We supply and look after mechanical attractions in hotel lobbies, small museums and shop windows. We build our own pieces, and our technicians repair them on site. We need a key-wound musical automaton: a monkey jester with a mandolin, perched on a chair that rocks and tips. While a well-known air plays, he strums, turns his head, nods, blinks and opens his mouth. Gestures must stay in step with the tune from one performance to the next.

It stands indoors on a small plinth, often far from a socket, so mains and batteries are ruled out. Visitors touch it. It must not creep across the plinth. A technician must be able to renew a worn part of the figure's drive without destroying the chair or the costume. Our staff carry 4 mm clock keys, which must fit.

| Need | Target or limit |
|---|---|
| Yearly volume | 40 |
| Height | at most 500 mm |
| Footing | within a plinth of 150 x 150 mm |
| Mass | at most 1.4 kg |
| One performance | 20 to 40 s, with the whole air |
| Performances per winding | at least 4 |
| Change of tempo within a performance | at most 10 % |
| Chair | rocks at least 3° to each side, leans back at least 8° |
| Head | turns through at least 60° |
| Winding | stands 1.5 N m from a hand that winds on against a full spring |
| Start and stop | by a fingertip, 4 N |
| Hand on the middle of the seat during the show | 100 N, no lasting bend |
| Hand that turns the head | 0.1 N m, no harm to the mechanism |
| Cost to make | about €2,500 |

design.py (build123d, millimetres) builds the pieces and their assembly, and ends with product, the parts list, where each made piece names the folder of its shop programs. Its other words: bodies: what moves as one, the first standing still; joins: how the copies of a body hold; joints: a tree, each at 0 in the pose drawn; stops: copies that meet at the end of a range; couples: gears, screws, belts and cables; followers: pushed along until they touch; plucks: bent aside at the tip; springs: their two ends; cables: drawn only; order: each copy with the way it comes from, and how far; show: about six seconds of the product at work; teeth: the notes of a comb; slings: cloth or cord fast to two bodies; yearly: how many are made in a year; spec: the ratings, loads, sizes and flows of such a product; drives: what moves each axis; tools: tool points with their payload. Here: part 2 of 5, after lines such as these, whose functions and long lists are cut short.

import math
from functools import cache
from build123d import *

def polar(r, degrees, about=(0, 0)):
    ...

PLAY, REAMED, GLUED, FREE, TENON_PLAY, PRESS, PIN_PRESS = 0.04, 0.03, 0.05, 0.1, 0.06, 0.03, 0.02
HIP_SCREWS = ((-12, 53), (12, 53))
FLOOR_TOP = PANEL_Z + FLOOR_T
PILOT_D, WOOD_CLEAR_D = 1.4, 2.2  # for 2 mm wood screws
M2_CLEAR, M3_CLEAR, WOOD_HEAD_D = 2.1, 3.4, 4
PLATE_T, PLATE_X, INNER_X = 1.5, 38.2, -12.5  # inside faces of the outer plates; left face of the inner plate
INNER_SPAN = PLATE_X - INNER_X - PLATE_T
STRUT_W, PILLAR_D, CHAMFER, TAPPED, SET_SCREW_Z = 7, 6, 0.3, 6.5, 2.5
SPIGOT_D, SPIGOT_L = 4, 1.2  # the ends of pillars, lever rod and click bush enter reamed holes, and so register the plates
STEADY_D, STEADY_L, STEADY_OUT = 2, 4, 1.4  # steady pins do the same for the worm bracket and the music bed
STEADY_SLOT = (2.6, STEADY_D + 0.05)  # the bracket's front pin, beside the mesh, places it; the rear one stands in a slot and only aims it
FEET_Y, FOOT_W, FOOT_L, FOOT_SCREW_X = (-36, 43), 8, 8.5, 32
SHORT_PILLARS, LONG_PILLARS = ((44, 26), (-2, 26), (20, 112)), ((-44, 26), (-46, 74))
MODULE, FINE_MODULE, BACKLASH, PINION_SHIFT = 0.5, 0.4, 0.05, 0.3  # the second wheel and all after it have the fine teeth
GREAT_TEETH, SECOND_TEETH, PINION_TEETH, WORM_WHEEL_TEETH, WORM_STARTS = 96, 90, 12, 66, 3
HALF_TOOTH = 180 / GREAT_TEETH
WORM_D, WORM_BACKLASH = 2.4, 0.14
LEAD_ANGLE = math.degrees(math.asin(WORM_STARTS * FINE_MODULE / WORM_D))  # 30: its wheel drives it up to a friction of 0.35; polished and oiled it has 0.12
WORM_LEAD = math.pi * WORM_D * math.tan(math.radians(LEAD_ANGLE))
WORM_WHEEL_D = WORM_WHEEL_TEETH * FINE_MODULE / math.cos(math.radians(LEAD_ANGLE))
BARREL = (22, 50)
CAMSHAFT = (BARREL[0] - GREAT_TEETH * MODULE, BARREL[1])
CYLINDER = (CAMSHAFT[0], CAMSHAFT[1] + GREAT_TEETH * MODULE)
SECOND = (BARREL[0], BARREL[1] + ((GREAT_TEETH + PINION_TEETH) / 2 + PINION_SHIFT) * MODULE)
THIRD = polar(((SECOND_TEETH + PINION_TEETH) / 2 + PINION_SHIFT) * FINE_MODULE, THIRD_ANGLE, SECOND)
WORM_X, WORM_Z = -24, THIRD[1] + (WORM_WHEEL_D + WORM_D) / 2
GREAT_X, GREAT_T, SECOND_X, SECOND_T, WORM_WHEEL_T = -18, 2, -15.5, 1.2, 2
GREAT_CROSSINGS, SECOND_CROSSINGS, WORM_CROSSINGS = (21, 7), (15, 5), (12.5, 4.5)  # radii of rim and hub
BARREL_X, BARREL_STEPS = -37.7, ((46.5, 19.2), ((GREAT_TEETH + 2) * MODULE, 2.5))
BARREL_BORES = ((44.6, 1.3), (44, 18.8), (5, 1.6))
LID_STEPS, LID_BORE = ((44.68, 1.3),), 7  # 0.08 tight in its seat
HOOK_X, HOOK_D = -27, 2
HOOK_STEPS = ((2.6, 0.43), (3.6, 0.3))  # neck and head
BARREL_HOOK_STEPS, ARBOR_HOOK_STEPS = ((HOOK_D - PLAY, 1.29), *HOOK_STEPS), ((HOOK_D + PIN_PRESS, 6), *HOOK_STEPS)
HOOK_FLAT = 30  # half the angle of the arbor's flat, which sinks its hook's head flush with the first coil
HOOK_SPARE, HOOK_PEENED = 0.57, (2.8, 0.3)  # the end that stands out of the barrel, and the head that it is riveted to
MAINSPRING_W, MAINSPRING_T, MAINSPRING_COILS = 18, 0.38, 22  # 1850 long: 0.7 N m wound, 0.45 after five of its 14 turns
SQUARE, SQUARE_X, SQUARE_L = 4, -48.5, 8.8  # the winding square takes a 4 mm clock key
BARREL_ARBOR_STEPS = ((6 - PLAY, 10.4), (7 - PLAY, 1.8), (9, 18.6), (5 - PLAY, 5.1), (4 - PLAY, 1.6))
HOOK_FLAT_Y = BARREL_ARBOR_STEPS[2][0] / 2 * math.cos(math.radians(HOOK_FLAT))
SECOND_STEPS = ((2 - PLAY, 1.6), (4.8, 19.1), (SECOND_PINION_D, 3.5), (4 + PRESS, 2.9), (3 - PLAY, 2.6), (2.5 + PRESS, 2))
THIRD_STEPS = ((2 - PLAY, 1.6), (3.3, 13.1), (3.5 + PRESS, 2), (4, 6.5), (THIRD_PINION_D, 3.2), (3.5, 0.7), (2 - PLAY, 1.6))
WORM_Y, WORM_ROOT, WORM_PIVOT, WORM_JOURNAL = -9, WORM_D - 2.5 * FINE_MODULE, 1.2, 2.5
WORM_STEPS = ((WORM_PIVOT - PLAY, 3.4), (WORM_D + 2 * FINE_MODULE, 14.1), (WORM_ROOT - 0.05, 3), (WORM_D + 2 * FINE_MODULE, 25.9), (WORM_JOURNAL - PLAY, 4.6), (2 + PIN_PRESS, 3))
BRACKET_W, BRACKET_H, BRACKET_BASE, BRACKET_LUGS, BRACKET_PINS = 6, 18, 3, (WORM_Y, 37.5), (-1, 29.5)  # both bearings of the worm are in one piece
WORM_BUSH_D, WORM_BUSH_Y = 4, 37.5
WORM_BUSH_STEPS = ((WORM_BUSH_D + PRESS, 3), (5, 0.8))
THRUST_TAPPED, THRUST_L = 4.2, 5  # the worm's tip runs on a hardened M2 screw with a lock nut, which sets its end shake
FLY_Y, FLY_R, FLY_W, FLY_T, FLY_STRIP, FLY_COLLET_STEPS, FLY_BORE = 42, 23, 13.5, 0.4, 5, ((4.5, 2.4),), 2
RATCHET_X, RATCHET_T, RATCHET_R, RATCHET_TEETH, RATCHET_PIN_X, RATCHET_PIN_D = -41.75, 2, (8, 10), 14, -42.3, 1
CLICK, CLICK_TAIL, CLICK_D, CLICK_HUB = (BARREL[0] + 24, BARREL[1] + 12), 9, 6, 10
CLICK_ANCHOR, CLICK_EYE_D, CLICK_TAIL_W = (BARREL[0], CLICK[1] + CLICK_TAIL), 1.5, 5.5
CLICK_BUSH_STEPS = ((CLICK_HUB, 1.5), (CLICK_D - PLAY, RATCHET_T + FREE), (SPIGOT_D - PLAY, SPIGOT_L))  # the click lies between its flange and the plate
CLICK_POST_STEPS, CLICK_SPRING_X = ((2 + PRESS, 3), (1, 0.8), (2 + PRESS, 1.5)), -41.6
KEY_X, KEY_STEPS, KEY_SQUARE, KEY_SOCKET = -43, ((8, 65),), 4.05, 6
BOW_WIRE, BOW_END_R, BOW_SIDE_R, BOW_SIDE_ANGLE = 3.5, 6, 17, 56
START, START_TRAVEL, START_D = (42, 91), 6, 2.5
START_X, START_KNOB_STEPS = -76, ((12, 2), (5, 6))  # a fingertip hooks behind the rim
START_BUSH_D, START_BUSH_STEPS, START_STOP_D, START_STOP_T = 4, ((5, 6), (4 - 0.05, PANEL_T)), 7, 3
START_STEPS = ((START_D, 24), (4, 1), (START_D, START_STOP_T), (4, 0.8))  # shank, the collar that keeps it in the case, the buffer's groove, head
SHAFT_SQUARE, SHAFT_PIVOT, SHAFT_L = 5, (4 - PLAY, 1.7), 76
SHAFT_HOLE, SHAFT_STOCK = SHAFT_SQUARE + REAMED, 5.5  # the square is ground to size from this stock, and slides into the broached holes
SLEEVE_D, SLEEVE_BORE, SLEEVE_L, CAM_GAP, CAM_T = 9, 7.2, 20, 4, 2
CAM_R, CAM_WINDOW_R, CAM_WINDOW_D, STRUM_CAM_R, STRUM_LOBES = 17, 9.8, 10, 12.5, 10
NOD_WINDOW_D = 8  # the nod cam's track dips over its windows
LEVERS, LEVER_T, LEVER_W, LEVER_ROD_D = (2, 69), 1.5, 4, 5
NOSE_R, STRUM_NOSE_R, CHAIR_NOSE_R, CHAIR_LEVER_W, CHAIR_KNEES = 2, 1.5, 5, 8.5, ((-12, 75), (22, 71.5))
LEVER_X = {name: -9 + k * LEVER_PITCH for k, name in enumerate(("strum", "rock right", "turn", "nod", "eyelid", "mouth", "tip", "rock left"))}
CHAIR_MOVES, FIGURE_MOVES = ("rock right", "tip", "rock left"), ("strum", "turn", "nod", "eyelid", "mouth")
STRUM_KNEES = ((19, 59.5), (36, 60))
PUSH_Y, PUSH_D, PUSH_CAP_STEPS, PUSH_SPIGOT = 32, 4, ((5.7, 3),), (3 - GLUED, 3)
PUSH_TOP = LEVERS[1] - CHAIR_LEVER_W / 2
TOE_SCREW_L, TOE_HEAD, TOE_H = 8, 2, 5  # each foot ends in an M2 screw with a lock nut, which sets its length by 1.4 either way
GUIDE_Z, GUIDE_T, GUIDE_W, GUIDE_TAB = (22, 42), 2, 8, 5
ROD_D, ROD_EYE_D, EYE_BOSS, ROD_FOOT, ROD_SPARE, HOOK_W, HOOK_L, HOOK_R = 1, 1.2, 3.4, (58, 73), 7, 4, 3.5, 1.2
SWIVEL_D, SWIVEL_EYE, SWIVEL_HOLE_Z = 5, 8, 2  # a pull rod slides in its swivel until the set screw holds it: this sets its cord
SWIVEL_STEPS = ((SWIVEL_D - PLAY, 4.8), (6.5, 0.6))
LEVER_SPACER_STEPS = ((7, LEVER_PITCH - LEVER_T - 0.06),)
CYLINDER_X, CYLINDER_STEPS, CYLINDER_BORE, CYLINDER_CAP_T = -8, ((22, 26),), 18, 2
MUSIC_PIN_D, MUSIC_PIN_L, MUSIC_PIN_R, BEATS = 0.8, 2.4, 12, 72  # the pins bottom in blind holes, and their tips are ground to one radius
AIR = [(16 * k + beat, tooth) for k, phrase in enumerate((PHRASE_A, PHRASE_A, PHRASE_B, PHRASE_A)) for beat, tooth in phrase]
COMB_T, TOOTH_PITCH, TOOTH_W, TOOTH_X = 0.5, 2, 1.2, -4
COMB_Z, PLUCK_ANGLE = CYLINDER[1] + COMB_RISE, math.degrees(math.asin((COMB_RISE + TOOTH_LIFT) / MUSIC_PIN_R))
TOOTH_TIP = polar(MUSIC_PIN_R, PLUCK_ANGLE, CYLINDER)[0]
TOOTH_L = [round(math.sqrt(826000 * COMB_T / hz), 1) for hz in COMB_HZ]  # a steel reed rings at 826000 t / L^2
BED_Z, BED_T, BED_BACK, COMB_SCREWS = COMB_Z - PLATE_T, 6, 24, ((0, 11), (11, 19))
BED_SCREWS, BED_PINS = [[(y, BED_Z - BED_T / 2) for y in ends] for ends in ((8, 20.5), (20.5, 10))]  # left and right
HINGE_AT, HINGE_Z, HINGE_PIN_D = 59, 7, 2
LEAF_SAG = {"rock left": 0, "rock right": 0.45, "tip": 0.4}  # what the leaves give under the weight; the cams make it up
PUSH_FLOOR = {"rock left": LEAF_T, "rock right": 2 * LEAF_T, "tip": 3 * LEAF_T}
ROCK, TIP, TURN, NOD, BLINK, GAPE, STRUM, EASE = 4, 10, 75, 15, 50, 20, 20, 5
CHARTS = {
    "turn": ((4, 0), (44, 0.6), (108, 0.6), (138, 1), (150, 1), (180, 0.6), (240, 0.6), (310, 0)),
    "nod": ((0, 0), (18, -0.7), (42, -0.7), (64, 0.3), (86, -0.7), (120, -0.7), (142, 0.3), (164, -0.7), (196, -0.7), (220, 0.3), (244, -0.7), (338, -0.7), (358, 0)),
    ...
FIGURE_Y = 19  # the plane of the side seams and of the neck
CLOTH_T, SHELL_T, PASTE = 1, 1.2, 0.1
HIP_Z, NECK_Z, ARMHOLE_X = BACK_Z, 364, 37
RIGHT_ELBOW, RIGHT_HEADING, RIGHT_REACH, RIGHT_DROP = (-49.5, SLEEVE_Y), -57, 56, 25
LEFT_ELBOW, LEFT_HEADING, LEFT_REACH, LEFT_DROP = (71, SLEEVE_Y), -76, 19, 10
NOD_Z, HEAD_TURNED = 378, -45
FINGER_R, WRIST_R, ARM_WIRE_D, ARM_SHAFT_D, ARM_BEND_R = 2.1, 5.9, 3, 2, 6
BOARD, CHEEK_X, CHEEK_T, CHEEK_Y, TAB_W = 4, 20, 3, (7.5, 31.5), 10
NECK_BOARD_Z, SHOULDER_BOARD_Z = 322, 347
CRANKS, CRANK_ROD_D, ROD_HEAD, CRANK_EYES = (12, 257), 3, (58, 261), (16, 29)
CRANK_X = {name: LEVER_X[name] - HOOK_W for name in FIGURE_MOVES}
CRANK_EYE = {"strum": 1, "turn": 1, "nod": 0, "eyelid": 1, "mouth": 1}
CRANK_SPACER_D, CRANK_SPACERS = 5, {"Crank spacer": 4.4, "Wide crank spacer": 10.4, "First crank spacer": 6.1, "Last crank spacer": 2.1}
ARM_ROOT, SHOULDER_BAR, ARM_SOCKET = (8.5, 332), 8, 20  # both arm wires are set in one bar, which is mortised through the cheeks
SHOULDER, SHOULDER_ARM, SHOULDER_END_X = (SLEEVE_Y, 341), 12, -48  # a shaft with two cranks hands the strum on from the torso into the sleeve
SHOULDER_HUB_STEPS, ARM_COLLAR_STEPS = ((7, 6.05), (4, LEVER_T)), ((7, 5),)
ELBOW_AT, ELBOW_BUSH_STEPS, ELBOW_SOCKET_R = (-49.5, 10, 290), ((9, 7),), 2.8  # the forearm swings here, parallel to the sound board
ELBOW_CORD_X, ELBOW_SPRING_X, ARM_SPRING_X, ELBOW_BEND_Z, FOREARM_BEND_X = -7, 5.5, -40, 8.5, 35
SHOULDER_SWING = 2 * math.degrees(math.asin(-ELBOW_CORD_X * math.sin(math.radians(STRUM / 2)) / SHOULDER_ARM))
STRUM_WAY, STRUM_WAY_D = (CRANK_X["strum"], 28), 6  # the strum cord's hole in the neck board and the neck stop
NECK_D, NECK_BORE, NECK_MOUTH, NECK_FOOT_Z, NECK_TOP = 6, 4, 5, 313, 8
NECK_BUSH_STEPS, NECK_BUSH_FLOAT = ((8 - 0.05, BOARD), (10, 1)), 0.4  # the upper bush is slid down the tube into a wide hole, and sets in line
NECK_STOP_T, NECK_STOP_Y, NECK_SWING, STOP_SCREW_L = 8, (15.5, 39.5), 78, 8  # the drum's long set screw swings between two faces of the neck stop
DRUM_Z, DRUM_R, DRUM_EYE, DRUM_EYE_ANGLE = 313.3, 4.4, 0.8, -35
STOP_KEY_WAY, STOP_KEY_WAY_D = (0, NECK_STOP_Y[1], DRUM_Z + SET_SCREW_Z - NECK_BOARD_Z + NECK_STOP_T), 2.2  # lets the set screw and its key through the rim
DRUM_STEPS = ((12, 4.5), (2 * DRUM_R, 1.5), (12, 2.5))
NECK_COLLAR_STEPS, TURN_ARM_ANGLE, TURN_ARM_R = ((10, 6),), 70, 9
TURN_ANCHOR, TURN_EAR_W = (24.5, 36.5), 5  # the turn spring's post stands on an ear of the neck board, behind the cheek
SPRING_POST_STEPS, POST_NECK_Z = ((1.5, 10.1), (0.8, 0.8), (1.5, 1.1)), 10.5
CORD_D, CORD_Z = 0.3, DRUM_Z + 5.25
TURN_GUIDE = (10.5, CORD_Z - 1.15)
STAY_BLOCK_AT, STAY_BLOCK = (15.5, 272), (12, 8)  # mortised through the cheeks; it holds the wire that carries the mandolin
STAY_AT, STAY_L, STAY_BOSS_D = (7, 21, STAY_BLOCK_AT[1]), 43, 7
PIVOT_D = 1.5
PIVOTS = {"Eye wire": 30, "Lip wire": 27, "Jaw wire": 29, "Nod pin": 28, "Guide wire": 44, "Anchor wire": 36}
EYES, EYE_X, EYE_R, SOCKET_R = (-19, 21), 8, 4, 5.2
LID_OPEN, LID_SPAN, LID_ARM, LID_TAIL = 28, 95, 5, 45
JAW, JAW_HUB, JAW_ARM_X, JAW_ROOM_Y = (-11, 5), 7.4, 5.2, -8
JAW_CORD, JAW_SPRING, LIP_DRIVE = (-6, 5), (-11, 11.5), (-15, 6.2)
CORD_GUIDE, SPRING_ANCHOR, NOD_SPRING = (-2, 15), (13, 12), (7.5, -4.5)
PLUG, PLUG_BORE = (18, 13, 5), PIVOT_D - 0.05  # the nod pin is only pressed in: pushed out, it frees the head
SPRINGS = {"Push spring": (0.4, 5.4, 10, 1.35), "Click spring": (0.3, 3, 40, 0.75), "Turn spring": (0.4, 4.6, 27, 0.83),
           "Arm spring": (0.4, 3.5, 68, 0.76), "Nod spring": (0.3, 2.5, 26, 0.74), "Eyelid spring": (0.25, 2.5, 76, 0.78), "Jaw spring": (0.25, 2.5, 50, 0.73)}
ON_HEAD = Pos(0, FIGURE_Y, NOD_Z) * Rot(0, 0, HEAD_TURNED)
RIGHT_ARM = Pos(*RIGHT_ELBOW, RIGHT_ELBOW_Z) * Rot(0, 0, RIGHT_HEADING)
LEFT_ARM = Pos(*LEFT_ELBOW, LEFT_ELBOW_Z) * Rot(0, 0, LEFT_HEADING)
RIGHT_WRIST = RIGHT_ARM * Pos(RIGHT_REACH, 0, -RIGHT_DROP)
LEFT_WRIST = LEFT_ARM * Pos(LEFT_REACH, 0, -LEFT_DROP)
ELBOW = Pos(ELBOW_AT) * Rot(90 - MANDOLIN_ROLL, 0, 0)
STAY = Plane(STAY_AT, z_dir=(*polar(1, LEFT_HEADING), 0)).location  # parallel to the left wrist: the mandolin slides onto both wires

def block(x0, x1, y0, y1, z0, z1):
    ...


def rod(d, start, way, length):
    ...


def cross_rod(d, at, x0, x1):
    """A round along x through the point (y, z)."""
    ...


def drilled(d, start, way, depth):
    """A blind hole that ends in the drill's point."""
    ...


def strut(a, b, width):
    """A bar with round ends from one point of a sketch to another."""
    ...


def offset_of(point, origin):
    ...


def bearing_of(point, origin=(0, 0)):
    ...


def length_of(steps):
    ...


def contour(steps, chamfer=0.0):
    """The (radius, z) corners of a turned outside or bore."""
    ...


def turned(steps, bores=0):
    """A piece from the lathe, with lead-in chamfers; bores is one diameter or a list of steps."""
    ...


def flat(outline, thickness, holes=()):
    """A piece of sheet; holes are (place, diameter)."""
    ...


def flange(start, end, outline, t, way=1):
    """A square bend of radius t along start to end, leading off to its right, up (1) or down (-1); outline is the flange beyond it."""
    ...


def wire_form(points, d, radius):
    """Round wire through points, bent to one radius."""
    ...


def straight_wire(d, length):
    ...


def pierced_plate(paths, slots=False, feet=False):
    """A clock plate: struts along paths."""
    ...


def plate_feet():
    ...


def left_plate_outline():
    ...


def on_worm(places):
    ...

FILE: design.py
def right_plate_outline():
    low, high = [(PUSH_Y, z + GUIDE_T / 2) for z in GUIDE_Z]
    return pierced_plate([(LONG_PILLARS[0], (FEET_Y[1], 26), high, LEVERS, CAMSHAFT, LONG_PILLARS[0]), (CAMSHAFT, LONG_PILLARS[1], CYLINDER, BED_PINS[1], BED_SCREWS[1], LEVERS)], slots=True, feet=True)


def foot_holes(way):
    """For the M3 screws through the floor."""
    return [(y, FLOOR_TOP, PLATE_T * (way > 0) + way * (PLATE_X - FOOT_SCREW_X)) for y in FEET_Y]


def shared_holes():
    return [(CAMSHAFT, 4), (CYLINDER, 4), *((at, SPIGOT_D) for at in LONG_PILLARS)]


def left_plate_holes():
    return [*shared_holes(), (BARREL, 6), (SECOND, 2), (THIRD, 2), (CLICK_ANCHOR, 2), *((at, SPIGOT_D) for at in (*SHORT_PILLARS, CLICK)),
            *((at, M3_CLEAR) for at in on_worm(BRACKET_LUGS)), (on_worm(BRACKET_PINS)[0], STEADY_D + REAMED)]


def right_plate_holes():
    return [*shared_holes(), (LEVERS, SPIGOT_D), (BED_SCREWS[1], M3_CLEAR), (BED_PINS[1], STEADY_D + REAMED)]


def outer_plate(outline, holes, way):
    with BuildPart() as plate:
        add(flat(outline, PLATE_T, holes))
        add([flange(*foot, PLATE_T, way) for foot in plate_feet()])
        add([rod(M3_CLEAR, at, (0, 1, 0), PLATE_T) for at in foot_holes(way)], mode=Mode.SUBTRACT)
    return plate.part


def make_left_plate():
    with BuildPart() as plate:
        add(outer_plate(left_plate_outline(), left_plate_holes(), 1))
        with BuildSketch():
            with Locations(on_worm(BRACKET_PINS)[1]):
                SlotOverall(*STEADY_SLOT)
        extrude(amount=PLATE_T, mode=Mode.SUBTRACT)
    return plate.part


def make_right_plate():
    return outer_plate(right_plate_outline(), right_plate_holes(), -1)


def make_inner_plate():
    rear, low, top = SHORT_PILLARS
    outline = pierced_plate([(low, rear, (PUSH_Y, 43), BARREL, SECOND, top, BED_SCREWS[0], THIRD, LEVERS, low), (LEVERS, BARREL)], slots=True)
    return flat(outline, PLATE_T, [(BARREL, 4), (SECOND, 3), (THIRD, 2), *((at, SPIGOT_D) for at in (*SHORT_PILLARS, LEVERS)),
                                   (BED_SCREWS[0], M3_CLEAR), (BED_PINS[0], STEADY_D + REAMED)])


def pillar_steps(d, length):
    return ((SPIGOT_D - PLAY, SPIGOT_L), (d, length), (SPIGOT_D - PLAY, SPIGOT_L))


def pillar(d, length):
    """Shouldered and tapped M3 at both ends."""
    with BuildPart() as piece:
        add(turned(pillar_steps(d, length)))
        add([drilled(3, (0, 0, z), (0, 0, way), TAPPED + SPIGOT_L) for z, way in ((0, 1), (length + 2 * SPIGOT_L, -1))], mode=Mode.SUBTRACT)
    return piece.part


def make_short_pillar():
    return pillar(PILLAR_D, PLATE_X + INNER_X)


def make_long_pillar():
    return pillar(PILLAR_D, 2 * PLATE_X)


def make_lever_rod():
    return pillar(LEVER_ROD_D, INNER_SPAN)


# ==== Spring motor and governor
def gear(teeth, module=MODULE, shift=0, helix=0):
    """Involute teeth of 20 degrees; the first points along x."""
    r = teeth * module / 2 / math.cos(math.radians(helix))
    pressure = math.atan(math.tan(math.radians(20)) / math.cos(math.radians(helix)))
    base, tip, root = r * math.cos(pressure), r + module * (1 + shift), r - module * (1.25 - shift)
    involute = lambda a: math.tan(a) - a
    half = lambda at: math.degrees(math.pi / 2 / teeth + (2 * shift * module * math.tan(pressure) - BACKLASH) / 2 / r + involute(pressure) - involute(math.acos(min(base / at, 1))))
    foot, edges = max(base, root), []
    for k in range(teeth):
        at = lambda radius, side, k=k: polar(radius, 360 * k / teeth + side * half(radius))
        edges += [Edge.make_three_point_arc(at(foot, side), at((foot + tip) / 2, side), at(tip, side)) for side in (-1, 1)]
        edges += [Edge.make_line(at(tip, -1), at(tip, 1)), Edge.make_line(at(root, 1), at(root, -1, k + 1))]
        edges += [Edge.make_line(at(root, side), at(foot, side)) for side in (-1, 1) if foot > root]
    return Face(Wire(edges))


def crossings(rim, hub, spokes=4):
    """The windows between a wheel's spokes."""
    with BuildSketch(mode=Mode.PRIVATE) as windows:
        Circle(rim)
        Circle(hub, mode=Mode.SUBTRACT)
        with PolarLocations(0, spokes, 45):
            Rectangle(2 * rim, 3, align=(Align.MIN, Align.CENTER), mode=Mode.SUBTRACT)
        fillet(windows.vertices(), 1)
    return windows.sketch


def make_barrel():
    with BuildPart() as barrel:
        add(turned(BARREL_STEPS, BARREL_BORES))
        with BuildSketch(Plane.XY.offset(BARREL_STEPS[0][1])):
            Circle(30)
            add(gear(GREAT_TEETH), mode=Mode.SUBTRACT)
        extrude(amount=5, mode=Mode.SUBTRACT)
        add(rod(HOOK_D, (0, 20, HOOK_X - BARREL_X), (0, 1, 0), 5), mode=Mode.SUBTRACT)
    return barrel.part


def make_barrel_lid():
    return turned(LID_STEPS, LID_BORE)


def spring_hook(steps, end):
    """A headed pin; end: the (radius, z) corners of its other end."""
    with BuildPart() as hook:
        with BuildSketch(Plane.XZ):
            Polygon((0, end[0][1]), *end, *contour(steps)[1:], (0, length_of(steps)), align=None)
        revolve(axis=Axis.Z)
    return hook.part


def make_barrel_hook():
    """Its origin is where it leaves the barrel's wall."""
    d, height = HOOK_PEENED
    return spring_hook(BARREL_HOOK_STEPS, [(d / 2 - height, -height), (d / 2, 0), contour(BARREL_HOOK_STEPS)[0]])


def make_arbor_hook():
    return spring_hook(ARBOR_HOOK_STEPS, contour(ARBOR_HOOK_STEPS, CHAMFER)[:2])


def make_barrel_arbor():
    with BuildPart() as arbor:
        add(turned(BARREL_ARBOR_STEPS))
        with BuildSketch():
            Circle(4)
            Rectangle(SQUARE - PLAY, SQUARE - PLAY, mode=Mode.SUBTRACT)
        extrude(amount=SQUARE_L, mode=Mode.SUBTRACT)
        add(block(-5, 5, HOOK_FLAT_Y, 5, 0, length_of(BARREL_ARBOR_STEPS)), mode=Mode.SUBTRACT)
        add([rod(HOOK_D, (0, -5, HOOK_X - SQUARE_X), (0, 1, 0), 10), rod(RATCHET_PIN_D + GLUED, (-5, 0, RATCHET_PIN_X - SQUARE_X), (1, 0, 0), 10)], mode=Mode.SUBTRACT)
    return arbor.part


def make_mainspring():
    """The first half coil hugs the arbor and its flat, and the last the barrel. Each has a keyhole that passes its hook's head."""
    first, last = BARREL_ARBOR_STEPS[2][0] / 2 + 0.02, BARREL_BORES[1][0] / 2 - MAINSPRING_T - 0.02
    step = (last - first) / MAINSPRING_COILS / 2
    edges = [Edge.make_line((side * r, 0), (side * (r + MAINSPRING_T), 0)) for side, r in ((-1, first), (1, last))]
    for r in (first, first + MAINSPRING_T):
        edges += [Edge.make_three_point_arc(*[polar(r, 90 + side * angle) for angle in (HOOK_FLAT, 60, 90)]) for side in (-1, 1)]
        edges.append(Edge.make_line(polar(r, 90 - HOOK_FLAT), polar(r, 90 + HOOK_FLAT)))
    for k in range(1, 2 * MAINSPRING_COILS + 1):
        x, way = -step * (k % 2), 1 - 2 * (k % 2)
        edges += [Edge.make_three_point_arc((x - r, 0), (x, way * r), (x + r, 0)) for r in (first + k * step, first + k * step + MAINSPRING_T)]
    (neck, _), (head, _) = HOOK_STEPS
    first_coil = rod(2 * (first + MAINSPRING_T + 0.1), (0, 0, -5), (0, 0, 1), 10)
    with BuildPart() as spring:
        extrude(Face(Wire(edges)), MAINSPRING_W / 2, both=True)
        for d, x, angle in ((neck, 0, 90), (head, 1.6, 96)):
            add(rod(d + FREE, (x, 0, 0), (0, 1, 0), 6).intersect(first_coil), mode=Mode.SUBTRACT)
            add(rod(d + FREE, (*polar(last - 0.3, angle), 0), (*polar(1, angle), 0), MAINSPRING_T + 0.4), mode=Mode.SUBTRACT)
    return spring.part


def make_ratchet():
    with BuildSketch() as outline:
        Polygon(*[polar(r, 90 - HALF_TOOTH + 360 * k / RATCHET_TEETH) for k in range(RATCHET_TEETH) for r in RATCHET_R], align=None)
        Rectangle(SQUARE + FREE, SQUARE + FREE, mode=Mode.SUBTRACT)
    return flat(outline.sketch, RATCHET_T)


def make_click():
    y, z = offset_of(BARREL, CLICK)
    with BuildSketch() as outline:
        Polygon((y + 0.15, z + RATCHET_R[0] + 0.06), (y + 4.5, z + 9.7), (0, -2.5), (0, 3), (y + 3, z + 12.4), (y + 0.15, z + 10.4), align=None)
        Circle(CLICK_HUB / 2)
        add(strut((0, 0), (0, CLICK_TAIL), CLICK_TAIL_W))
    return flat(outline.sketch, RATCHET_T, [((0, 0), CLICK_D + FREE), ((0, CLICK_TAIL), CLICK_EYE_D)])


def make_click_bush():
    """Tapped M3 for a screw from inside the plate."""
    return turned(CLICK_BUSH_STEPS, 3)


def make_click_post():
    return turned(CLICK_POST_STEPS)


def pinion_span(steps):
    """The pinion is the thickest step."""
    k = steps.index(max(steps))
    return length_of(steps[:k]), length_of(steps[:k + 1])


def pinion_arbor(steps, module):
    start, end = pinion_span(steps)
    with BuildPart() as arbor:
        add(turned(steps))
        with BuildSketch(Plane.XY.offset(start)):
            Circle(max(steps)[0])
            add(gear(PINION_TEETH, module, PINION_SHIFT), mode=Mode.SUBTRACT)
        extrude(amount=end - start, mode=Mode.SUBTRACT)
    return arbor.part


def make_second_arbor():
    return pinion_arbor(SECOND_STEPS, MODULE)


def make_third_arbor():
    return pinion_arbor(THIRD_STEPS, FINE_MODULE)


def make_great_wheel():
    with BuildSketch() as outline:
        add(gear(GREAT_TEETH))
        add(crossings(*GREAT_CROSSINGS), mode=Mode.SUBTRACT)
        Rectangle(SHAFT_HOLE, SHAFT_HOLE, mode=Mode.SUBTRACT)
    return flat(outline.sketch, GREAT_T)


def make_second_wheel():
    with BuildSketch() as outline:
        add(gear(SECOND_TEETH, FINE_MODULE))
        add(crossings(*SECOND_CROSSINGS), mode=Mode.SUBTRACT)
    return flat(outline.sketch, SECOND_T, [((0, 0), 4)])


def make_worm_wheel():
    twist = math.degrees(WORM_WHEEL_T * math.tan(math.radians(LEAD_ANGLE)) / (WORM_WHEEL_D / 2))
    with BuildPart() as wheel:
        teeth = Pos(0, 0, -WORM_WHEEL_T / 2) * Rot(0, 0, -twist / 2) * gear(WORM_WHEEL_TEETH, FINE_MODULE, helix=LEAD_ANGLE)
        add(Solid.extrude_linear_with_rotation(teeth, teeth.location.position, (0, 0, WORM_WHEEL_T), twist))
        with BuildSketch():
            add(crossings(*WORM_CROSSINGS))
            Circle((THIRD_STEPS[2][0] - PRESS) / 2)
        extrude(amount=WORM_WHEEL_T, both=True, mode=Mode.SUBTRACT)
    return wheel.part


def worm_groove():
    """Width of the groove at its root, and the slope of its flanks, in a plane through the axis."""
    slope = math.tan(math.radians(20)) / math.cos(math.radians(LEAD_ANGLE))
    return WORM_LEAD / WORM_STARTS / 2 + WORM_BACKLASH - 2.5 * FINE_MODULE * slope, slope


def make_worm():
    (root, slope), depth = worm_groove(), 2.25 * FINE_MODULE + 0.1
    start, end = length_of(WORM_STEPS[:1]), length_of(WORM_STEPS[:2])
    with BuildPart() as turn:
        with BuildSketch(Plane.XZ):
            Polygon(*[(WORM_ROOT / 2 + up, side * (root / 2 + up * slope)) for up, side in ((0, -1), (depth, -1), (depth, 1), (0, 1))], align=None)
        sweep(path=Edge.make_helix(WORM_LEAD, WORM_LEAD, WORM_ROOT / 2), is_frenet=True)
    with BuildPart() as worm:
        add(turned(((WORM_STEPS[1][0], end - start + 1),)).translate((0, 0, start - 0.5)))
        for k in range(-10, 6):  # a groove faces the wheel, along x, right over its arbor
            add(turn.part.translate((0, 0, THIRD[0] - WORM_Y + k * WORM_LEAD / WORM_STARTS)), mode=Mode.SUBTRACT)
        add(block(-3, 3, -3, 3, start, end), mode=Mode.INTERSECT)
        add(turned(tuple((WORM_STEPS[2][0] if k == 1 else d, length) for k, (d, length) in enumerate(WORM_STEPS))))
    return worm.part


def make_worm_bracket():
    """A base on the left plate and two lugs; x runs along the worm, y away from the plate."""
    (front, rear), height, half = BRACKET_LUGS, PLATE_X + WORM_X, BRACKET_W / 2
    with BuildPart() as bracket:
        with BuildSketch():
            with Locations(((front + rear) / 2, 0)):
                Rectangle(rear - front + BRACKET_W, BRACKET_H, align=(Align.CENTER, Align.MIN))
            with Locations(((front + rear) / 2, BRACKET_BASE)):
                Rectangle(rear - front - BRACKET_W, BRACKET_H, align=(Align.CENTER, Align.MIN), mode=Mode.SUBTRACT)
        extrude(amount=half, both=True)
        add([cross_rod(WORM_PIVOT, (height, 0), front - half, front + half), cross_rod(WORM_BUSH_D, (height, 0), rear - half, rear + half)], mode=Mode.SUBTRACT)
        add(drilled(2, (front - half, height, 0), (1, 0, 0), THRUST_TAPPED), mode=Mode.SUBTRACT)
        add([drilled(3, (x, 0, 0), (0, 1, 0), TAPPED) for x in BRACKET_LUGS], mode=Mode.SUBTRACT)
        add([rod(STEADY_D - PIN_PRESS, (x, 0, 0), (0, 1, 0), BRACKET_BASE) for x in BRACKET_PINS], mode=Mode.SUBTRACT)
    return bracket.part


def make_worm_bush():
    return turned(WORM_BUSH_STEPS, WORM_JOURNAL)


def fly_plan():
    with BuildSketch(mode=Mode.PRIVATE) as strip:
        Rectangle(2 * FLY_R, FLY_STRIP)
    with BuildSketch(mode=Mode.PRIVATE) as vane:
        Rectangle(FLY_R - 3, FLY_W, align=(Align.MIN, Align.MIN))
        fillet(vane.vertices().group_by(Axis.Y)[-1], 2)
    return strip.sketch, [((way * 3, -way * FLY_STRIP / 2), (way * FLY_R, -way * FLY_STRIP / 2), vane.sketch) for way in (-1, 1)]


def make_fly():
    strip, vanes = fly_plan()
    with BuildPart() as fly:
        add(flat(strip, FLY_T, [((0, 0), FLY_BORE + FREE)]))
        add([flange(*vane, FLY_T) for vane in vanes])
    return fly.part


def make_fly_collet():
    return turned(FLY_COLLET_STEPS, FLY_BORE)


# ==== Key and start rod
def make_key_stem():
    length = length_of(KEY_STEPS)
    with BuildPart() as stem:
        add(turned(KEY_STEPS))
        with BuildSketch():
            Rectangle(KEY_SQUARE, KEY_SQUARE)
        extrude(amount=KEY_SOCKET, mode=Mode.SUBTRACT)
        add(drilled(KEY_SQUARE, (0, 0, 0), (0, 0, 1), KEY_SOCKET + 2), mode=Mode.SUBTRACT)  # room for the broach's chips
        add(block(-5, 5, -BOW_WIRE / 2 - 0.03, BOW_WIRE / 2 + 0.03, length - BOW_WIRE, length), mode=Mode.SUBTRACT)
    return stem.part


def bow_bends():
    """The oval as (angle, radius), from the middle of the side that lies in the stem, where the two ends meet."""
    end = (180 - BOW_SIDE_ANGLE, BOW_END_R)
    side = (BOW_SIDE_ANGLE / 2 - 1, BOW_SIDE_R)
    return [side, end, (BOW_SIDE_ANGLE, BOW_SIDE_R), end, side]


def make_key_bow():
    here, heading, arcs = polar(BOW_SIDE_R, -89, (0, BOW_SIDE_R)), 1, []
    for angle, radius in bow_bends():
        centre = polar(radius, heading + 90, here)
        arcs.append(Edge.make_three_point_arc(here, polar(radius, heading - 90 + angle / 2, centre), here := polar(radius, heading - 90 + angle, centre)))
        heading += angle
    with BuildPart() as bow:
        with BuildSketch(Plane(arcs[0] @ 0, z_dir=arcs[0] % 0)):
            Circle(BOW_WIRE / 2)
        sweep(path=Wire(arcs))
    return bow.part


def make_start_rod():
    return turned(START_STEPS)


def make_start_knob():
    return turned(START_KNOB_STEPS, START_D + GLUED)


def make_start_bush():
    return turned(START_BUSH_STEPS, START_D + FREE)


def make_start_stop():  # a rubber buffer, stretched into the rod's groove, that stands in the fly's way when the knob is pushed in
    with BuildSketch() as disc:
        Circle(START_STOP_D / 2)
    return flat(disc.sketch, START_STOP_T, [((0, 0), START_D - 0.2)])


def make_friction_washer():  # grips the start rod
    with BuildSketch() as disc:
        Circle(5)
    return flat(disc.sketch, 1, [((0, 0), START_D - 0.4)])


# ==== Cams and levers
def strum_nose():
    """Where the line from the levers' rod touches the circle that the nose's centre keeps from the strum cam."""
    reach, apart = STRUM_CAM_R + STRUM_NOSE_R, math.dist(SECOND, LEVERS)
    return polar(math.sqrt(apart ** 2 - reach ** 2), bearing_of(SECOND, LEVERS) - math.degrees(math.asin(reach / apart)), LEVERS)


def cam_nose(radius):
    return (CAMSHAFT[0], CAMSHAFT[1] + CAM_R + radius)


def swung(pivot, eye, drop):
    """The angle by which an arm turns to lower its eye by drop."""
    return bearing_of(eye, pivot) - math.degrees(math.asin((eye[1] - pivot[1] - drop) / math.dist(eye, pivot)))


def crank_eye(move):
    return polar(CRANK_EYES[CRANK_EYE[move]], bearing_of(ROD_HEAD, CRANKS), CRANKS)


def swung_to(point, pivot, angle):
    return polar(math.dist(point, pivot), bearing_of(point, pivot) + angle, pivot)


def cord_draw(move):
    """How much cord a joint takes up over its range."""
    if move == "turn":
        return math.radians(TURN) * (DRUM_R + CORD_D / 2)
    (y, z), r = CORD_GUIDE, (PIVOT_D + CORD_D) / 2
    eye, pivot, lead, start, end = {
        "strum": (shoulder_eye(1), SHOULDER, crank_eye(move), SHOULDER_SWING / 2, -SHOULDER_SWING / 2),
        "nod": (SPRING_ANCHOR, (0, 0), (NECK_BORE / 2, NECK_TOP), -0.7 * NOD, 0.3 * NOD),
        "eyelid": ((EYES[0], EYES[1] - LID_ARM), EYES, (y, z + r), 0, BLINK), "mouth": (JAW_CORD, JAW, (y - r, z), 0, GAPE)}[move]
    return math.dist(swung_to(eye, pivot, start), lead) - math.dist(swung_to(eye, pivot, end), lead)


def crank_swing(move):
    """The angle that takes a crank's eye away from its cord's first turning point by the cord's draw."""
    x, *lead = {"strum": (CRANK_X[move], *shoulder_eye(1)), "turn": (-DRUM_R, *TURN_GUIDE)}.get(move, (0, FIGURE_Y, NECK_FOOT_Z))
    eye, aside = crank_eye(move), x - CRANK_X[move]
    arm, reach, cord = math.dist(eye, CRANKS), math.dist(lead, CRANKS), math.hypot(aside, math.dist(eye, lead)) + cord_draw(move)
    opened = math.degrees(math.acos((aside ** 2 + arm ** 2 + reach ** 2 - cord ** 2) / (2 * arm * reach)))
    return opened - bearing_of(lead, CRANKS) + bearing_of(eye, CRANKS)


def rod_stroke(move):
    return ROD_HEAD[1] - swung_to(ROD_HEAD, CRANKS, -crank_swing(move))[1]


def lever_swing(move):
    if move in CHAIR_MOVES:
        angle, arm = {"rock right": (ROCK, HINGE_AT - LEVER_X[move]), "rock left": (ROCK, HINGE_AT + LEVER_X[move]), "tip": (TIP, HINGE_AT - PUSH_Y)}[move]
        return swung(LEVERS, (PUSH_Y, LEVERS[1]), arm * math.tan(math.radians(angle)) + LEAF_SAG[move])
    return swung(LEVERS, ROD_FOOT, rod_stroke(move))


def charted(move, angle, law):
    for (a, low), (b, high) in zip(CHARTS[move], CHARTS[move][1:]):
        if a <= angle <= b:
            return low + (high - low) * law((angle - a) / (b - a))
    return 0


def share(move, angle):
    """What part of its stroke a chart asks for: the figure's rise and fall on a cosine, the chair's on straight ramps with eased corners."""
    if move in FIGURE_MOVES:
        return charted(move, angle, lambda t: (1 - math.cos(math.pi * t)) / 2)
    return sum(charted(move, angle + k, lambda t: t) for k in range(-EASE, EASE + 1)) / (2 * EASE + 1)


def cam_outline(move):
    """The path of the lever's nose round the turning cam, less the nose's radius."""
    nose_r = STRUM_NOSE_R if move == "strum" else CHAIR_NOSE_R if move in CHAIR_MOVES else NOSE_R
    centre, nose = (SECOND, strum_nose()) if move == "strum" else (CAMSHAFT, cam_nose(nose_r))
    path = []
    for angle in range(0, 360, 2):
        at = swung_to(nose, LEVERS, -lever_swing(move) * share(move, angle))
        path.append(Vector(polar(math.dist(at, centre), bearing_of(at, centre) + angle)))
    points = [p + (path[(k + 1) % len(path)] - path[k - 1]).normalized().rotate(Axis.Z, 90) * nose_r for k, p in enumerate(path)]
    return Face(Wire([Edge.make_spline(points, periodic=True)]))


def cam_windows():
    return [polar(CAM_WINDOW_R, angle) for angle in range(0, 360, 90)]


def cam(move, window_d=CAM_WINDOW_D):
    with BuildSketch() as outline:
        add(cam_outline(move))
        Rectangle(SHAFT_HOLE, SHAFT_HOLE, mode=Mode.SUBTRACT)
    return flat(outline.sketch, CAM_T, [(at, window_d) for at in cam_windows()])


def make_turn_cam():
    return cam("turn")


def make_nod_cam():
    return cam("nod", NOD_WINDOW_D)


def make_eyelid_cam():
    return cam("eyelid")


def make_mouth_cam():
    return cam("mouth")


def make_rock_right_cam():
    return cam("rock right")


def make_rock_left_cam():
    return cam("rock left")


def make_tip_cam():
    return cam("tip")


def make_strum_cam():
    return flat(cam_outline("strum"), CAM_T, [((0, 0), 2.5)])


def make_square_arbor():
    """Carries the cams, and a second one the music cylinder."""
    with BuildPart() as arbor:
        Box(SHAFT_SQUARE, SHAFT_SQUARE, SHAFT_L)
        add(turned(((SHAFT_PIVOT[0], SHAFT_L + 2 * SHAFT_PIVOT[1]),)).translate((0, 0, -SHAFT_L / 2 - SHAFT_PIVOT[1])))
    return arbor.part


def make_long_sleeve():
    return turned(((SLEEVE_D, SLEEVE_L),), SLEEVE_BORE)


def make_cam_spacer():
    return turned(((SLEEVE_D, CAM_GAP),), SLEEVE_BORE)


def lever(bars, hub, eyes=()):
    """A lever about its rod; bars are (from, to, width), and each eye takes a swivel."""
    eyes = [offset_of(at, LEVERS) for at in eyes]
    with BuildSketch() as outline:
        Circle(hub / 2)
        add([strut(offset_of(a, LEVERS), offset_of(b, LEVERS), width) for a, b, width in bars])
        for at in eyes:
            with Locations(at):
                Circle(SWIVEL_EYE / 2)
    return flat(outline.sketch, LEVER_T, [((0, 0), LEVER_ROD_D + REAMED), *((at, SWIVEL_D + REAMED) for at in eyes)])


def make_figure_lever():
    """The front arm arches over the cam's lobes."""
    nose = cam_nose(NOSE_R)
    knee, crown = (nose[0], nose[1] + 7), (nose[0] + 10, nose[1] + 7)
    return lever([(LEVERS, crown, LEVER_W), (crown, knee, LEVER_W), (knee, nose, 2 * NOSE_R), (LEVERS, ROD_FOOT, EYE_BOSS)], LEVER_ROD_D + 4, [ROD_FOOT])


def make_chair_lever():
    (front, rear), nose = CHAIR_KNEES, cam_nose(CHAIR_NOSE_R)
    path = (nose, front, LEVERS, rear, (PUSH_Y, LEVERS[1]))
    return lever([*((a, b, CHAIR_LEVER_W) for a, b in zip(path, path[1:])), ((nose[0], nose[1] + 0.5), nose, 2 * CHAIR_NOSE_R)], LEVER_ROD_D + 6)


def make_strum_lever():
    path = (LEVERS, *STRUM_KNEES, ROD_FOOT)
    return lever([*((a, b, EYE_BOSS) for a, b in zip(path, path[1:])), (STRUM_KNEES[0], strum_nose(), 2 * STRUM_NOSE_R)], LEVER_ROD_D + 4, [ROD_FOOT])


def make_swivel():
    """The pull rod passes along y, and the M2 set screw comes from x."""
    with BuildPart() as swivel:
        add(turned(SWIVEL_STEPS))
        add([rod(ROD_D + FREE, (0, -5, SWIVEL_HOLE_Z), (0, 1, 0), 10), cross_rod(2, (0, SWIVEL_HOLE_Z), -5, 5)], mode=Mode.SUBTRACT)
    return swivel.part


def make_lever_spacer():
    return turned(LEVER_SPACER_STEPS, LEVER_ROD_D + FREE)


def make_guide_strip():
    with BuildSketch() as outline:
        Rectangle(INNER_SPAN - 0.1, GUIDE_W)
        Rectangle(INNER_SPAN + 2 * PLATE_T, GUIDE_TAB)
    return flat(outline.sketch, GUIDE_T, [((LEVER_X[move] - PLATE_X + INNER_SPAN / 2, 0), PUSH_D + FREE) for move in CHAIR_MOVES])


def push_foot_steps(move):
    return ((PUSH_D, PUSH_TOP - PUSH_SPIGOT[1] - PUSH_FLOOR[move] - TOE_H), (PUSH_SPIGOT[0], PUSH_SPIGOT[1] - 1.2))


def push_foot(move):
    with BuildPart() as foot:
        add(turned(push_foot_steps(move)))
        add(drilled(2, (0, 0, 0), (0, 0, 1), TOE_SCREW_L), mode=Mode.SUBTRACT)
    return foot.part


def make_rock_right_foot():
    return push_foot("rock right")


def make_rock_left_foot():
    return push_foot("rock left")


def make_tip_foot():
    return push_foot("tip")


def make_push_cap():
    with BuildPart() as cap:
        add(turned(PUSH_CAP_STEPS))
        add(rod(3, (0, 0, 0), (0, 0, 1), 2), mode=Mode.SUBTRACT)
    return cap.part


def pull_rod_path():
    """It passes through its swivel at the origin, and is hooked through the eye of its crank."""
    length = ROD_HEAD[1] - ROD_FOOT[1]
    return [(0, 0, -ROD_SPARE), (0, 0, length), (-HOOK_W, 0, length), (-HOOK_W, 0, length - HOOK_L)]


def make_pull_rod():
    return wire_form(pull_rod_path(), ROD_D, HOOK_R)

# ==== Music
def music_pins():
    """Each pin as (angle, z) on the cylinder; the air starts two beats after the rest position."""
    return [(PLUCK_ANGLE - (beat + 2) * 360 / BEATS, TOOTH_X + tooth * TOOTH_PITCH - CYLINDER_X) for beat, tooth in AIR]


def make_music_cylinder():
    with BuildPart() as cylinder:
        add(turned(CYLINDER_STEPS, CYLINDER_BORE))
        add([drilled(MUSIC_PIN_D + GLUED, (*polar(MUSIC_PIN_R, angle), z), (*polar(-1, angle), 0), MUSIC_PIN_L) for angle, z in music_pins()], mode=Mode.SUBTRACT)
    return cylinder.part


def make_music_pin():
    return straight_wire(MUSIC_PIN_D, MUSIC_PIN_L)


def make_cylinder_cap():
    with BuildPart() as cap:
        add(turned(((CYLINDER_BORE - PLAY, CYLINDER_CAP_T),)))
        Box(SHAFT_HOLE, SHAFT_HOLE, 3 * CYLINDER_CAP_T, mode=Mode.SUBTRACT)
    return cap.part


def tooth_roots():
    return [(TOOTH_X + k * TOOTH_PITCH, TOOTH_TIP + length) for k, length in enumerate(TOOTH_L)]


def comb_back():
    """The outline of the comb's back and of the two clamps that it is soldered between; its front edge follows the roots of the teeth."""
    roots = tooth_roots()
    front = [(x + side * TOOTH_PITCH / 2, y) for x, y in roots for side in (-1, 1)]
    front = [p for k, p in enumerate(front) if p not in front[:k]]
    with BuildSketch(mode=Mode.PRIVATE) as back:
        Polygon((front[0][0] - 1, front[0][1]), *front[1:-1], (front[-1][0] + 1, front[-1][1]), (front[-1][0] + 1, BED_BACK), (front[0][0] - 1, BED_BACK), align=None)
    return back.sketch


def make_comb():
    with BuildSketch() as outline:
        add(comb_back())
        for x, y in tooth_roots():
            with Locations((x, TOOTH_TIP)):
                Rectangle(TOOTH_W, y - TOOTH_TIP + 0.5, align=(Align.CENTER, Align.MIN))
    return flat(outline.sketch, COMB_T, [(at, M3_CLEAR) for at in COMB_SCREWS])


def make_comb_clamp():
    return flat(comb_back(), PLATE_T, [(at, M3_CLEAR) for at in COMB_SCREWS])


def make_music_bed():
    roots, left = tooth_roots(), INNER_X + PLATE_T
    with BuildPart() as bed:
        with BuildSketch() as plan:
            Polygon((left, roots[0][1] + 0.6), (roots[0][0], roots[0][1] + 0.6), (roots[5][0], roots[5][1] + 0.4), (roots[-1][0] - 1, roots[-1][1] + 0.4), (22, roots[-1][1] + 0.4),
                    (29, 6), (PLATE_X, 6), (PLATE_X, BED_BACK), (left, BED_BACK), align=None)
            fillet([v for v in plan.vertices() if left < v.X < PLATE_X], 3)
            with Locations(*COMB_SCREWS):
                Circle(1.5, mode=Mode.SUBTRACT)
        extrude(amount=-BED_T)
        for x, way, (screw_y, _), (pin_y, _) in zip((left, PLATE_X), (1, -1), BED_SCREWS, BED_PINS):
            add([drilled(3, (x, screw_y, -BED_T / 2), (way, 0, 0), TAPPED), drilled(STEADY_D - PIN_PRESS, (x, pin_y, -BED_T / 2), (way, 0, 0), STEADY_L)], mode=Mode.SUBTRACT)
    return bed.part


# ==== Body frame, cranks and neck
def cheek_slots():
    with BuildSketch(mode=Mode.PRIVATE) as slots:
        with Locations(*[(side * (CHEEK_X + CHEEK_T / 2), FIGURE_Y) for side in (-1, 1)]):
            Rectangle(CHEEK_T + 0.1, TAB_W + 0.1)
    return slots.sketch


def make_hip_board():
    with BuildPart() as hip:
        with BuildSketch() as plan:
            Polygon((-27, 4), (27, 4), (31, 22), (22, 56), (-22, 56), (-31, 22), align=None)
            fillet(plan.vertices(), 7)
            add(cheek_slots(), mode=Mode.SUBTRACT)
        extrude(amount=BOARD)
        with Locations(*[(*at, BOARD) for at in HIP_SCREWS]):
            CounterSinkHole(WOOD_CLEAR_D / 2, WOOD_HEAD_D / 2, counter_sink_angle=90)
    return hip.part


def make_cheek():
    low = HIP_Z + BOARD
    with BuildSketch() as outline:
        with Locations((sum(CHEEK_Y) / 2, (low + SHOULDER_BOARD_Z) / 2)):
            Rectangle(CHEEK_Y[1] - CHEEK_Y[0], SHOULDER_BOARD_Z - low)
        with Locations((FIGURE_Y, (low + SHOULDER_BOARD_Z) / 2)):
            Rectangle(TAB_W, SHOULDER_BOARD_Z - low + 2 * BOARD)
        with Locations(ARM_ROOT):
            RectangleRounded(SHOULDER_BAR + 6, SHOULDER_BAR + 10, 3)
        for at, (width, height) in (((FIGURE_Y + 2, NECK_BOARD_Z + BOARD / 2), (TAB_W, BOARD)), (ARM_ROOT, (SHOULDER_BAR, SHOULDER_BAR)), (STAY_BLOCK_AT, STAY_BLOCK)):
            with Locations(at):
                Rectangle(width + 0.1, height + 0.1, mode=Mode.SUBTRACT)
    return flat(outline.sketch, CHEEK_T, [(CRANKS, CRANK_ROD_D + GLUED), (TURN_GUIDE, 2.05), (SHOULDER, ARM_SHAFT_D + 2 * FREE)])


def make_shoulder_bar():
    half = CHEEK_X + CHEEK_T
    with BuildPart() as bar:
        Box(2 * half, SHOULDER_BAR, SHOULDER_BAR)
        add([drilled(ARM_WIRE_D + GLUED, (side * half, 0, 0), (-side, 0, 0), ARM_SOCKET) for side in (-1, 1)], mode=Mode.SUBTRACT)
    return bar.part


def make_stay_block():
    with BuildPart() as bar:
        Box(2 * (CHEEK_X + CHEEK_T), *STAY_BLOCK)
        add(on_stay(ARM_WIRE_D + GLUED, -2).moved(Pos(0, *STAY_BLOCK_AT).inverse()), mode=Mode.SUBTRACT)
    return bar.part


def make_neck_board():
    with BuildSketch() as outline:
        with Locations((0, FIGURE_Y + 6)):
            RectangleRounded(2 * CHEEK_X, 29, 2)
        with Locations((0, FIGURE_Y + 2)):
            Rectangle(2 * (CHEEK_X + CHEEK_T), TAB_W)
        add(strut((0, TURN_ANCHOR[1]), TURN_ANCHOR, TURN_EAR_W))
    return flat(outline.sketch, BOARD, [((0, FIGURE_Y), 8), (TURN_ANCHOR, PIVOT_D + GLUED), (STRUM_WAY, STRUM_WAY_D)])


def neck_stop_plan():
    """The room that the drum and its set screw sweep, in a plate that fits between the cheeks."""
    (front, back), reach = NECK_STOP_Y, NECK_D / 2 + STOP_SCREW_L + 0.6
    with BuildSketch(mode=Mode.PRIVATE) as plan:
        with Locations((0, (front + back) / 2)):
            RectangleRounded(2 * CHEEK_X - 0.1, back - front, 2)
        with BuildSketch(mode=Mode.PRIVATE) as swept:
            with Locations(*[Rot(0, 0, 90 + NECK_SWING * k / 2) for k in range(3)]):
                Rectangle(2 * reach, 2, align=(Align.MIN, Align.CENTER))
            Polygon((0, 0), *[polar(2 * reach, 90 + NECK_SWING * k / 2) for k in (2, 1, 0)][::-1], align=None)
            Circle(reach, mode=Mode.INTERSECT)
            Circle(DRUM_STEPS[0][0] / 2 + 0.5)
        with Locations((0, FIGURE_Y)):
            add(swept.sketch, mode=Mode.SUBTRACT)
    return plan.sketch


def make_neck_stop():
    with BuildPart() as stop:
        add(flat(neck_stop_plan(), NECK_STOP_T, [(STRUM_WAY, STRUM_WAY_D)]))
        add(rod(STOP_KEY_WAY_D, STOP_KEY_WAY, (0, -1, 0), 10), mode=Mode.SUBTRACT)
    return stop.part


def make_shoulder_board():
    with BuildSketch() as outline:
        with Locations((0, FIGURE_Y)):
            RectangleRounded(2 * CHEEK_X + 12, 18, 5)
            Rectangle(2 * (ARMHOLE_X - SHELL_T) - 0.1, 10)
        add(cheek_slots(), mode=Mode.SUBTRACT)
    return flat(outline.sketch, BOARD, [((0, FIGURE_Y), 8 + NECK_BUSH_FLOAT)])


def make_crank():
    tip = offset_of(ROD_HEAD, CRANKS)
    with BuildSketch() as outline:
        Circle(CRANK_ROD_D / 2 + 2)
        add(strut((0, 0), tip, EYE_BOSS))
    return flat(outline.sketch, LEVER_T, [((0, 0), CRANK_ROD_D + REAMED), (tip, ROD_EYE_D), *((polar(r, bearing_of(tip)), ROD_EYE_D) for r in CRANK_EYES)])


def make_crank_rod():
    return straight_wire(CRANK_ROD_D, 2 * (CHEEK_X + CHEEK_T))


def make_turn_guide():
    return straight_wire(2, 2 * (CHEEK_X + CHEEK_T))


def crank_spacer(name):
    return turned(((CRANK_SPACER_D, CRANK_SPACERS[name]),), CRANK_ROD_D + FREE)


def make_crank_spacer():
    return crank_spacer("Crank spacer")


def make_wide_crank_spacer():
    return crank_spacer("Wide crank spacer")


def make_first_crank_spacer():
    return crank_spacer("First crank spacer")


def make_last_crank_spacer():
    return crank_spacer("Last crank spacer")


def collar_ring(steps, bore, screw_z):
    """A collar with an M2 hole along x for its set screw."""
    with BuildPart() as ring:
        add(turned(steps, bore))
        add(rod(2, (0, 0, screw_z), (1, 0, 0), 10), mode=Mode.SUBTRACT)
    return ring.part


def make_shoulder_hub():
    return collar_ring(SHOULDER_HUB_STEPS, ARM_SHAFT_D + REAMED, SET_SCREW_Z)


def make_arm_collar():
    return collar_ring(ARM_COLLAR_STEPS, ARM_SHAFT_D + REAMED, SET_SCREW_Z)


def make_neck_collar():
    return collar_ring(NECK_COLLAR_STEPS, NECK_D + REAMED, SET_SCREW_Z)


def drum_eye():
    return polar(DRUM_R + DRUM_EYE / 2 + 0.1, DRUM_EYE_ANGLE)


def make_neck_drum():
    """The cord leaves its groove by an eye, and is knotted underneath."""
    with BuildPart() as drum:
        add(collar_ring(DRUM_STEPS, NECK_D + REAMED, SET_SCREW_Z))
        add(rod(DRUM_EYE, (*drum_eye(), 0), (0, 0, 1), DRUM_STEPS[0][1]), mode=Mode.SUBTRACT)
    return drum.part


def shoulder_eye(way):
    """The crank in the torso points back (1), and the one in the sleeve forward (-1)."""
    return (SHOULDER[0] + way * SHOULDER_ARM, SHOULDER[1])


def eyed_crank(bore, eyes):
    with BuildSketch() as outline:
        Circle(bore / 2 + 1.8)
        add([strut((0, 0), (x, 0), EYE_BOSS) for x in eyes])
    return flat(outline.sketch, LEVER_T, [((0, 0), bore + GLUED), *(((x, 0), ROD_EYE_D) for x in eyes)])


def make_shoulder_crank():
    return eyed_crank(SHOULDER_HUB_STEPS[1][0], [SHOULDER_ARM])


def make_shoulder_shaft():
    return straight_wire(ARM_SHAFT_D, CHEEK_X + CHEEK_T - SHOULDER_END_X)


def make_elbow_crank():
    return eyed_crank(ARM_SHAFT_D, [ELBOW_CORD_X, ELBOW_SPRING_X])


def make_elbow_bush():
    """The arm wire is silver-soldered into the socket in its side."""
    (d, length), = ELBOW_BUSH_STEPS
    with BuildPart() as bush:
        add(turned(ELBOW_BUSH_STEPS, ARM_SHAFT_D + REAMED))
        add(drilled(ARM_WIRE_D + GLUED, (0, d / 2, length / 2), (0, -1, 0), d / 2 - ELBOW_SOCKET_R), mode=Mode.SUBTRACT)
    return bush.part


def at_elbow(x, y, z):
    return (ELBOW * Pos(x, y, z)).position


def elbow_crank_z():
    return length_of(ELBOW_BUSH_STEPS) / 2 + GLUED


def arm_root(side):
    return (side * (CHEEK_X + CHEEK_T - ARM_SOCKET), *ARM_ROOT)


def right_arm_path():
    return [arm_root(-1), (SHOULDER_END_X, *ARM_ROOT), at_elbow(0, 10, 0), at_elbow(0, ELBOW_SOCKET_R, 0)]


def forearm_path():
    """Its first leg is the elbow's pivot."""
    return [at_elbow(0, 0, -elbow_crank_z() - length_of(ARM_COLLAR_STEPS)), at_elbow(0, 0, ELBOW_BEND_Z),
            (RIGHT_ARM * Pos(FOREARM_BEND_X, 0, -RIGHT_DROP)).position, (RIGHT_WRIST * Pos(2, 0, 0)).position]


def left_arm_path():
    elbow = (LEFT_ARM * Pos(0, 0, -LEFT_DROP)).position
    return [arm_root(1), (elbow.X - 10, *ARM_ROOT), elbow, (LEFT_WRIST * Pos(2, 0, 0)).position]


def make_right_arm_wire():
    return wire_form(right_arm_path(), ARM_WIRE_D, ARM_BEND_R)


def make_forearm_wire():
    return wire_form(forearm_path(), ARM_SHAFT_D, ARM_BEND_R)


def make_left_arm_wire():
    return wire_form(left_arm_path(), ARM_WIRE_D, ARM_BEND_R)


def make_mandolin_stay():
    return straight_wire(ARM_WIRE_D, STAY_L)


def make_spring_post():
    return turned(SPRING_POST_STEPS)


def make_neck_bush():
    return turned(NECK_BUSH_STEPS, NECK_D + FREE)


def make_neck_tube():
    """Its origin is the nod pin; both mouths are countersunk and polished for the cords."""
    with BuildPart() as tube:
        with BuildSketch(Plane.XY.offset(NECK_FOOT_Z - NOD_Z)):
            Circle(NECK_D / 2)
            Circle(NECK_BORE / 2, mode=Mode.SUBTRACT)
        extrude(amount=NOD_Z - NECK_FOOT_Z + NECK_TOP)
        chamfer(tube.edges().filter_by(GeomType.CIRCLE).sort_by(SortBy.RADIUS)[:2], (NECK_MOUTH - NECK_BORE) / 2)
        add([cross_rod(PIVOT_D + FREE, (0, 0), -5, 5), rod(PIVOT_D + GLUED, (0, -5, NOD_SPRING[1]), (0, 1, 0), 10)], mode=Mode.SUBTRACT)
    return tube.part


def make_neck_plug():
    with BuildPart() as plug:
        with BuildSketch():
            with Locations((0, -0.5)):
                RectangleRounded(*PLUG[:2], 2)
            RectangleRounded(NECK_D + 0.3, 8.4, 2, mode=Mode.SUBTRACT)
        extrude(amount=PLUG[2] / 2, both=True)
        add(cross_rod(PLUG_BORE, (0, 0), -20, 20), mode=Mode.SUBTRACT)
    return plug.part


def make_eye_wire():
    return straight_wire(PIVOT_D, PIVOTS["Eye wire"])


def make_lip_wire():
    return straight_wire(PIVOT_D, PIVOTS["Lip wire"])


def make_jaw_wire():
    return straight_wire(PIVOT_D, PIVOTS["Jaw wire"])


def make_nod_pin():
    return straight_wire(PIVOT_D, PIVOTS["Nod pin"])


def make_guide_wire():
    return straight_wire(PIVOT_D, PIVOTS["Guide wire"])


def make_anchor_wire():
    return straight_wire(PIVOT_D, PIVOTS["Anchor wire"])


# ==== Coil springs
def on_head(x, at):
    return (ON_HEAD * Pos(x, *at)).position


def spring_ends(name):
    """Where a spring's coils begin and end: each end lies against the pin or eye that its hook goes round."""
    seat = (LEVER_X["tip"], PUSH_Y)
    collar_z = NECK_BOARD_Z + BOARD + 1 + SET_SCREW_Z
    a, clear_a, b, clear_b = {
        "Push spring": ((*seat, GUIDE_Z[1] + GUIDE_T), 0, (*seat, PUSH_TOP - PUSH_SPIGOT[1]), 0),
        "Click spring": ((CLICK_SPRING_X, *CLICK_ANCHOR), 1, (CLICK_SPRING_X, CLICK[0], CLICK[1] + CLICK_TAIL), CLICK_TAIL_W / 2),
        "Turn spring": ((*TURN_ANCHOR, collar_z), PIVOT_D / 2, (*polar(TURN_ARM_R, TURN_ARM_ANGLE, (0, FIGURE_Y)), collar_z), 1.5),
        "Arm spring": ((ARM_SPRING_X, *ARM_ROOT), ARM_WIRE_D / 2 + 0.2, at_elbow(ELBOW_SPRING_X, 0, elbow_crank_z() + LEVER_T / 2), EYE_BOSS / 2 + 0.3),
        "Nod spring": (on_head(0, NOD_SPRING), 1.1, on_head(0, SPRING_ANCHOR), PIVOT_D / 2),
        "Eyelid spring": (on_head(-3.2, SPRING_ANCHOR), PIVOT_D / 2, on_head(0, polar(LID_ARM, LID_TAIL, EYES)), 1.4),
        "Jaw spring": (on_head(JAW_ARM_X, SPRING_ANCHOR), PIVOT_D / 2, on_head(JAW_ARM_X, JAW_SPRING), 1.1),
    }[name]
    way = (Vector(b) - Vector(a)).normalized()
    return Vector(a) + way * clear_a, Vector(b) - way * clear_b


def coil_spring(name):
    (wire, outer, *_), (a, b) = SPRINGS[name], spring_ends(name)
    with BuildPart() as spring:
        with BuildSketch():
            Circle(outer / 2)
            Circle(outer / 2 - wire, mode=Mode.SUBTRACT)
        extrude(amount=(b - a).length)
    return spring.part


def make_push_spring():
    return coil_spring("Push spring")


def make_click_spring():
    return coil_spring("Click spring")


def make_turn_spring():
    return coil_spring("Turn spring")


def make_arm_spring():
    return coil_spring("Arm spring")


def make_nod_spring():
    return coil_spring("Nod spring")


def make_eyelid_spring():
    return coil_spring("Eyelid spring")


def make_jaw_spring():
    return coil_spring("Jaw spring")


def on_stay(d, start=0, end=STAY_L):
    """A round about the mandolin's stay."""
    return rod(d, (0, 0, start), (0, 0, 1), end - start).moved(STAY)
